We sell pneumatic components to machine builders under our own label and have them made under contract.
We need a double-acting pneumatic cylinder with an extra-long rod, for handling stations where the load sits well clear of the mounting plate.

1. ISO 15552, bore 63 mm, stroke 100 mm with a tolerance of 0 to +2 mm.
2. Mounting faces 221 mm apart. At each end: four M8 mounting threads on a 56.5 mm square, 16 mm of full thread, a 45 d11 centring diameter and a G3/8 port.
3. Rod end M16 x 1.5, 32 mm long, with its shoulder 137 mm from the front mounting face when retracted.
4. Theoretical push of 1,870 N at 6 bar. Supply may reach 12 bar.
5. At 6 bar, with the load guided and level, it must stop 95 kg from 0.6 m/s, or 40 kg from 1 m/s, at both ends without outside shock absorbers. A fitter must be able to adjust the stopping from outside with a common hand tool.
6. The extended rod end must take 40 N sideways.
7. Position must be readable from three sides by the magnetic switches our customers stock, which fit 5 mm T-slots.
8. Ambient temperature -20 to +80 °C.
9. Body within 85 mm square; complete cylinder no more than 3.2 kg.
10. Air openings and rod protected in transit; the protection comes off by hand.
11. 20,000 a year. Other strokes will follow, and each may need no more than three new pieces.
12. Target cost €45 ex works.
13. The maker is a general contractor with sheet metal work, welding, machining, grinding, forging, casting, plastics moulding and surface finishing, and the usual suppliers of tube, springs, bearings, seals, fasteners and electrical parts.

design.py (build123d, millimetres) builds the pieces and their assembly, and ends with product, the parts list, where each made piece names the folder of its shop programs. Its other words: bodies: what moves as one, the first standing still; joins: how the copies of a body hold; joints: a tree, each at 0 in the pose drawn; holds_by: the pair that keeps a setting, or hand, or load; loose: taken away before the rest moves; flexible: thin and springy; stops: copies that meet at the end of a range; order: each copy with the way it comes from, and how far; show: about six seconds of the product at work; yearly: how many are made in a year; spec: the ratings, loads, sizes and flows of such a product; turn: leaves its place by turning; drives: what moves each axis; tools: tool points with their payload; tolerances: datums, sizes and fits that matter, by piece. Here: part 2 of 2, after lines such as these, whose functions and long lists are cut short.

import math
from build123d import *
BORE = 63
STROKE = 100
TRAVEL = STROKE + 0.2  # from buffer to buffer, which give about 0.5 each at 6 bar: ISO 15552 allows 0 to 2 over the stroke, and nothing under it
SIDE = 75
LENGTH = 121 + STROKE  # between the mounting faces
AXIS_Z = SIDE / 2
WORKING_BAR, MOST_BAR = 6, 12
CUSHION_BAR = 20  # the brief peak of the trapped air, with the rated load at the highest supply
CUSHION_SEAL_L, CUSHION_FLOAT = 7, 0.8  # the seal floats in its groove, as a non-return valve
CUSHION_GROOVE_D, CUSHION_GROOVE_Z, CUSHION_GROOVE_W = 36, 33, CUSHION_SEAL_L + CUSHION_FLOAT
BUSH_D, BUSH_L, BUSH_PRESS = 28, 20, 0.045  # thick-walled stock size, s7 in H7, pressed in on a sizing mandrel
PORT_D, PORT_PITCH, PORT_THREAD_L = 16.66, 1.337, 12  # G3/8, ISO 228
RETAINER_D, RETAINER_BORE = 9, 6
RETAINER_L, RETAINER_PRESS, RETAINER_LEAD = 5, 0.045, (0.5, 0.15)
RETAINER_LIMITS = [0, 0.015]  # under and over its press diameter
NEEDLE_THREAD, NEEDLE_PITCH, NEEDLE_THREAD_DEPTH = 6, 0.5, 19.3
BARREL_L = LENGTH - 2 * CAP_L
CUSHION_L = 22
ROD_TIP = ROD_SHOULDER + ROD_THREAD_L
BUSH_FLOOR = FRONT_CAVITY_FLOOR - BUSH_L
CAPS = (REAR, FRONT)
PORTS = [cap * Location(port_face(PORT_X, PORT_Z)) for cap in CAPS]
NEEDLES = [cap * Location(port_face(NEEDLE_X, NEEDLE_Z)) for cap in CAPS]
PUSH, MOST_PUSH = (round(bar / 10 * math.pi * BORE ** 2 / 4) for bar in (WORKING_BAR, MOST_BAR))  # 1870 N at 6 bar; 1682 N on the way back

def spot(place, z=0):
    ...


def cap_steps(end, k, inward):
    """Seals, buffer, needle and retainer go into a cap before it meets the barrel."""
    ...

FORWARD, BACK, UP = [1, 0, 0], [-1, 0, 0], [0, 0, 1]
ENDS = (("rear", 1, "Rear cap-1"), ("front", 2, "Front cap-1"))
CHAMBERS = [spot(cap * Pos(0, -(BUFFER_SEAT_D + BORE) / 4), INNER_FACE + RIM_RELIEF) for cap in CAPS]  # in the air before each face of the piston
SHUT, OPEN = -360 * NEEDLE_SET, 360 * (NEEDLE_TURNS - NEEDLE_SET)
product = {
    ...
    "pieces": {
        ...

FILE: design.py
        "Thread cap": {"bought": "push-on protective cap for M16 thread ends", "material": "LDPE", "finish": "#dde1ec plastic", "grams": 0.9, "flexible": True},
    },
    "bodies": {
        "frame": ["Barrel-1"],
        "rod": ["Piston rod-1", "Front cushion boss-1", "Piston half-1", "Piston half-2", "Piston seal-1", "Piston seal-2", "Piston O-ring-1", "Magnet-1", "Wear band-1",
                "Rear cushion boss-1", "Piston nut-1", "Rod nut-1", "Rod net-1", "Thread cap-1"],
        **{f"{end} needle": [f"Cushion needle-{k}", f"Needle O-ring-{k}"] for end, k, cap in ENDS},
        **{f"{end} cushion seal": [f"Cushion seal-{k}"] for end, k, cap in ENDS},
        **{f"{end} plug": [f"Port plug-{k}"] for end, k, cap in ENDS},
    },
    "joins": [
        ["Rod bush-1", "Front cap-1", "press"],
        *[[f"Needle retainer-{k}", cap, "press"] for end, k, cap in ENDS],
        *[[f"Buffer-{k}", cap, "snap"] for end, k, cap in ENDS],
        ["Piston nut-1", "Piston rod-1", "glue"],  # thread locker
        ["Rod net-1", "Piston rod-1", "press"],  # it only clings by its own stretch, and is pulled off before use
        ["Thread cap-1", "Piston rod-1", "press"],  # likewise
    ],
    # Bush and retainers are held by their press fits alone; the bore's limits hold after anodising
    "tolerances": {
        "Front cap": {"features": [{"at": [BUSH_D / 2, 0, BUSH_FLOOR + BUSH_L / 2], "size": "H7"}]},
        "Needle retainer": {"features": [{"at": [(RETAINER_D + RETAINER_PRESS) / 2, 0, -RETAINER_L / 2], "size": RETAINER_LIMITS}]},
        "Barrel": {"features": [{"at": [BORE / 2, 0, BARREL_L / 2], "size": "H8", "ra": 0.4}]},
    },
    "joints": [
        {"name": "stroke", "type": "turn-slide", "on": "frame", "moves": "rod", "at": [LENGTH, 0, AXIS_Z], "axis": FORWARD, "range": {"slide": [0, TRAVEL], "turn": [-180, 180]}},
        *[{"name": f"{end} cushion", "type": "screw", "on": "frame", "moves": f"{end} needle", "at": spot(NEEDLES[k - 1]), "axis": UP, "pitch": NEEDLE_PITCH, "range": [SHUT, OPEN],
           "holds_by": [f"Needle O-ring-{k}", cap]} for end, k, cap in ENDS],
        *[{"name": f"{end} non-return", "type": "slide", "on": "frame", "moves": f"{end} cushion seal", "at": spot(CAPS[k - 1], CUSHION_GROOVE_Z), "axis": inward, "range": [0, CUSHION_FLOAT],
           "holds_by": "load"} for (end, k, cap), inward in zip(ENDS, (FORWARD, BACK))],
        *[{"name": f"{end} plug", "type": "slide", "on": "frame", "moves": f"{end} plug", "at": spot(PORTS[k - 1]), "axis": UP, "range": [0, 25], "loose": True} for end, k, cap in ENDS],
    ],
    "stops": [
        {"joint": "stroke.slide", "at": 0, "between": ["Piston half-2", "Buffer-1"]},
        {"joint": "stroke.slide", "at": TRAVEL, "between": ["Piston half-1", "Buffer-2"]},
        *[{"joint": f"{end} non-return", "at": at, "between": [f"Cushion seal-{k}", cap]} for end, k, cap in ENDS for at in (0, CUSHION_FLOAT)],
        *[{"joint": f"{end} cushion", "at": SHUT, "between": [f"Cushion needle-{k}", cap]} for end, k, cap in ENDS],
        *[{"joint": f"{end} cushion", "at": OPEN, "between": [f"Cushion needle-{k}", f"Needle retainer-{k}"]} for end, k, cap in ENDS],
    ],
    # Supply: air at 0.6 to 12 bar from an outside 5/2 valve, through the two G3/8 ports. The cylinder has no cable, board or brake;
    # the machine's dump valve stops it, and the user's switches in the slots read the magnet.
    "drives": [{"joint": "stroke.slide", "by": ["Barrel-1", "Piston half-1"], "rated": PUSH, "peak": MOST_PUSH, "speed": 1000, "brake": False}],
    # The payload is guided, along the rod: half the force at 6 bar. Level, with the exhaust throttled to a steady speed, the cushions brake it
    # from 0.6 m/s (40 kg from 1 m/s, a turn further open) at 15 bar or less, and leave about 1 J to the buffers. More needs outside shock absorbers.
    "tools": [{"on": "Piston rod-1", "at": [ROD_TIP, 0, AXIS_Z], "payload_kg": 95}],
    "order": [
        {"group": "piston", "steps": [
            {"put": ["Piston rod-1"]},
            {"put": ["Front cushion boss-1"], "from": BACK, "travel": 110},
            {"put": ["Piston half-1"], "from": BACK, "travel": 85},
            {"put": ["Piston O-ring-1"], "from": BACK, "travel": 65},
            {"put": ["Magnet-1"], "from": BACK, "travel": 65},
            {"put": ["Wear band-1"], "from": BACK, "travel": 70},
            {"put": ["Piston half-2"], "from": BACK, "travel": 65},
            {"put": ["Rear cushion boss-1"], "from": BACK, "travel": 45},
            {"put": ["Piston nut-1"], "from": BACK, "travel": 20},
            {"put": ["Piston seal-2"], "from": BACK, "travel": 60},
            {"put": ["Piston seal-1"], "from": FORWARD, "travel": 330}]},
        {"group": "front cap", "steps": [
            {"put": ["Front cap-1"]},
            {"put": ["Rod bush-1"], "from": BACK, "travel": 65},
            {"put": ["Rod seal-1"], "from": FORWARD, "travel": 20},
            *cap_steps("front", 2, BACK)]},
        {"group": "rear cap", "steps": [{"put": ["Rear cap-1"]}, *cap_steps("rear", 1, FORWARD)]},
        {"put": ["Barrel-1"]},
        {"put": ["@piston"], "from": FORWARD, "travel": 195},
        {"put": ["@front cap"], "from": FORWARD, "travel": 220},
        {"put": [f"Cap screw-{k}" for k in (5, 6, 7, 8)], "from": FORWARD, "travel": 60},
        {"put": ["@rear cap"], "from": BACK, "travel": 50},
        {"put": [f"Cap screw-{k}" for k in (1, 2, 3, 4)], "from": BACK, "travel": 60},
        {"put": ["Rod net-1"], "from": FORWARD, "travel": 150},
        {"put": ["Rod nut-1"], "from": FORWARD, "travel": 25},
        {"put": ["Thread cap-1"], "from": FORWARD, "travel": 20},
        {"put": ["Port plug-1", "Port plug-2"], "from": UP, "travel": 15},
    ],
    "show": [
        {"move": {"rear plug": 25, "front plug": 25}, "seconds": 0.8},
        {"move": {"rear cushion": 360, "front cushion": 360}, "seconds": 0.6},
        {"move": {"stroke.slide": TRAVEL - CUSHION_L}, "seconds": 0.7, "steady": True},
        {"move": {"stroke.slide": TRAVEL}, "seconds": 0.6},
        {"move": {"stroke.turn": 180}, "seconds": 0.8},
        {"move": {"stroke.slide": CUSHION_L}, "seconds": 0.7, "steady": True},
        {"move": {"stroke.slide": 0}, "seconds": 0.6},
        {"move": {"stroke.slide": TRAVEL}, "seconds": 0.7},
        {"move": {"stroke.slide": 0, "stroke.turn": 0}, "seconds": 0.7},
    ],
    "spec": {
        "size": [395, SIDE, None],
        "grams": 2690,
        "mates": [["Rear cap-1", "G3/8"], ["Front cap-1", "G3/8"], ["Piston rod-1", "M16x1.5"], ["Rear cap-1", "holes 56.5"], ["Front cap-1", "holes 56.5"]],
        "loads": [{"in": "Barrel-1", "bar": MOST_BAR}, *[{"in": copy, "bar": CUSHION_BAR} for copy in ("Barrel-1", "Rear cap-1", "Front cap-1")],
                  {"joint": "stroke.slide", "newtons": MOST_PUSH}],
        "work": [{"drive": "stroke.slide", "by": "fluid", "out": "stroke.slide", "travel": STROKE, "newtons": round(0.7 * PUSH), "rated": PUSH}],
        "flows": [
            # Each port feeds its side of the piston through the cushion cavity
            *[{"of": "air", "bar": MOST_BAR, "in": spot(PORTS[k - 1], -PORT_THREAD_L), "out": CHAMBERS[k - 1],
               "open": {"stroke.slide": STROKE / 2}, "bore": 8} for end, k, cap in ENDS],
            # At the start of a stroke, the air lifts the cushion seal off its shoulder, however the needle is set
            *[{"of": "air", "bar": MOST_BAR, "in": spot(PORTS[k - 1], -PORT_THREAD_L), "out": CHAMBERS[k - 1],
               "open": {"stroke.slide": at, f"{end} cushion": SHUT, f"{end} non-return": CUSHION_FLOAT}} for (end, k, cap), at in zip(ENDS, (0, TRAVEL))],
            # With the boss in its seal, the trapped air leaves past the needle only
            *[{"of": "air", "bar": MOST_BAR, "in": CHAMBERS[k - 1], "out": spot(PORTS[k - 1], -PORT_THREAD_L),
               "open": {"stroke.slide": at, f"{end} cushion": OPEN}, "shut": {"stroke.slide": at, f"{end} cushion": SHUT}}
              for (end, k, cap), at in zip(ENDS, (CUSHION_L / 2, STROKE - CUSHION_L / 2))],
        ],
    },
}
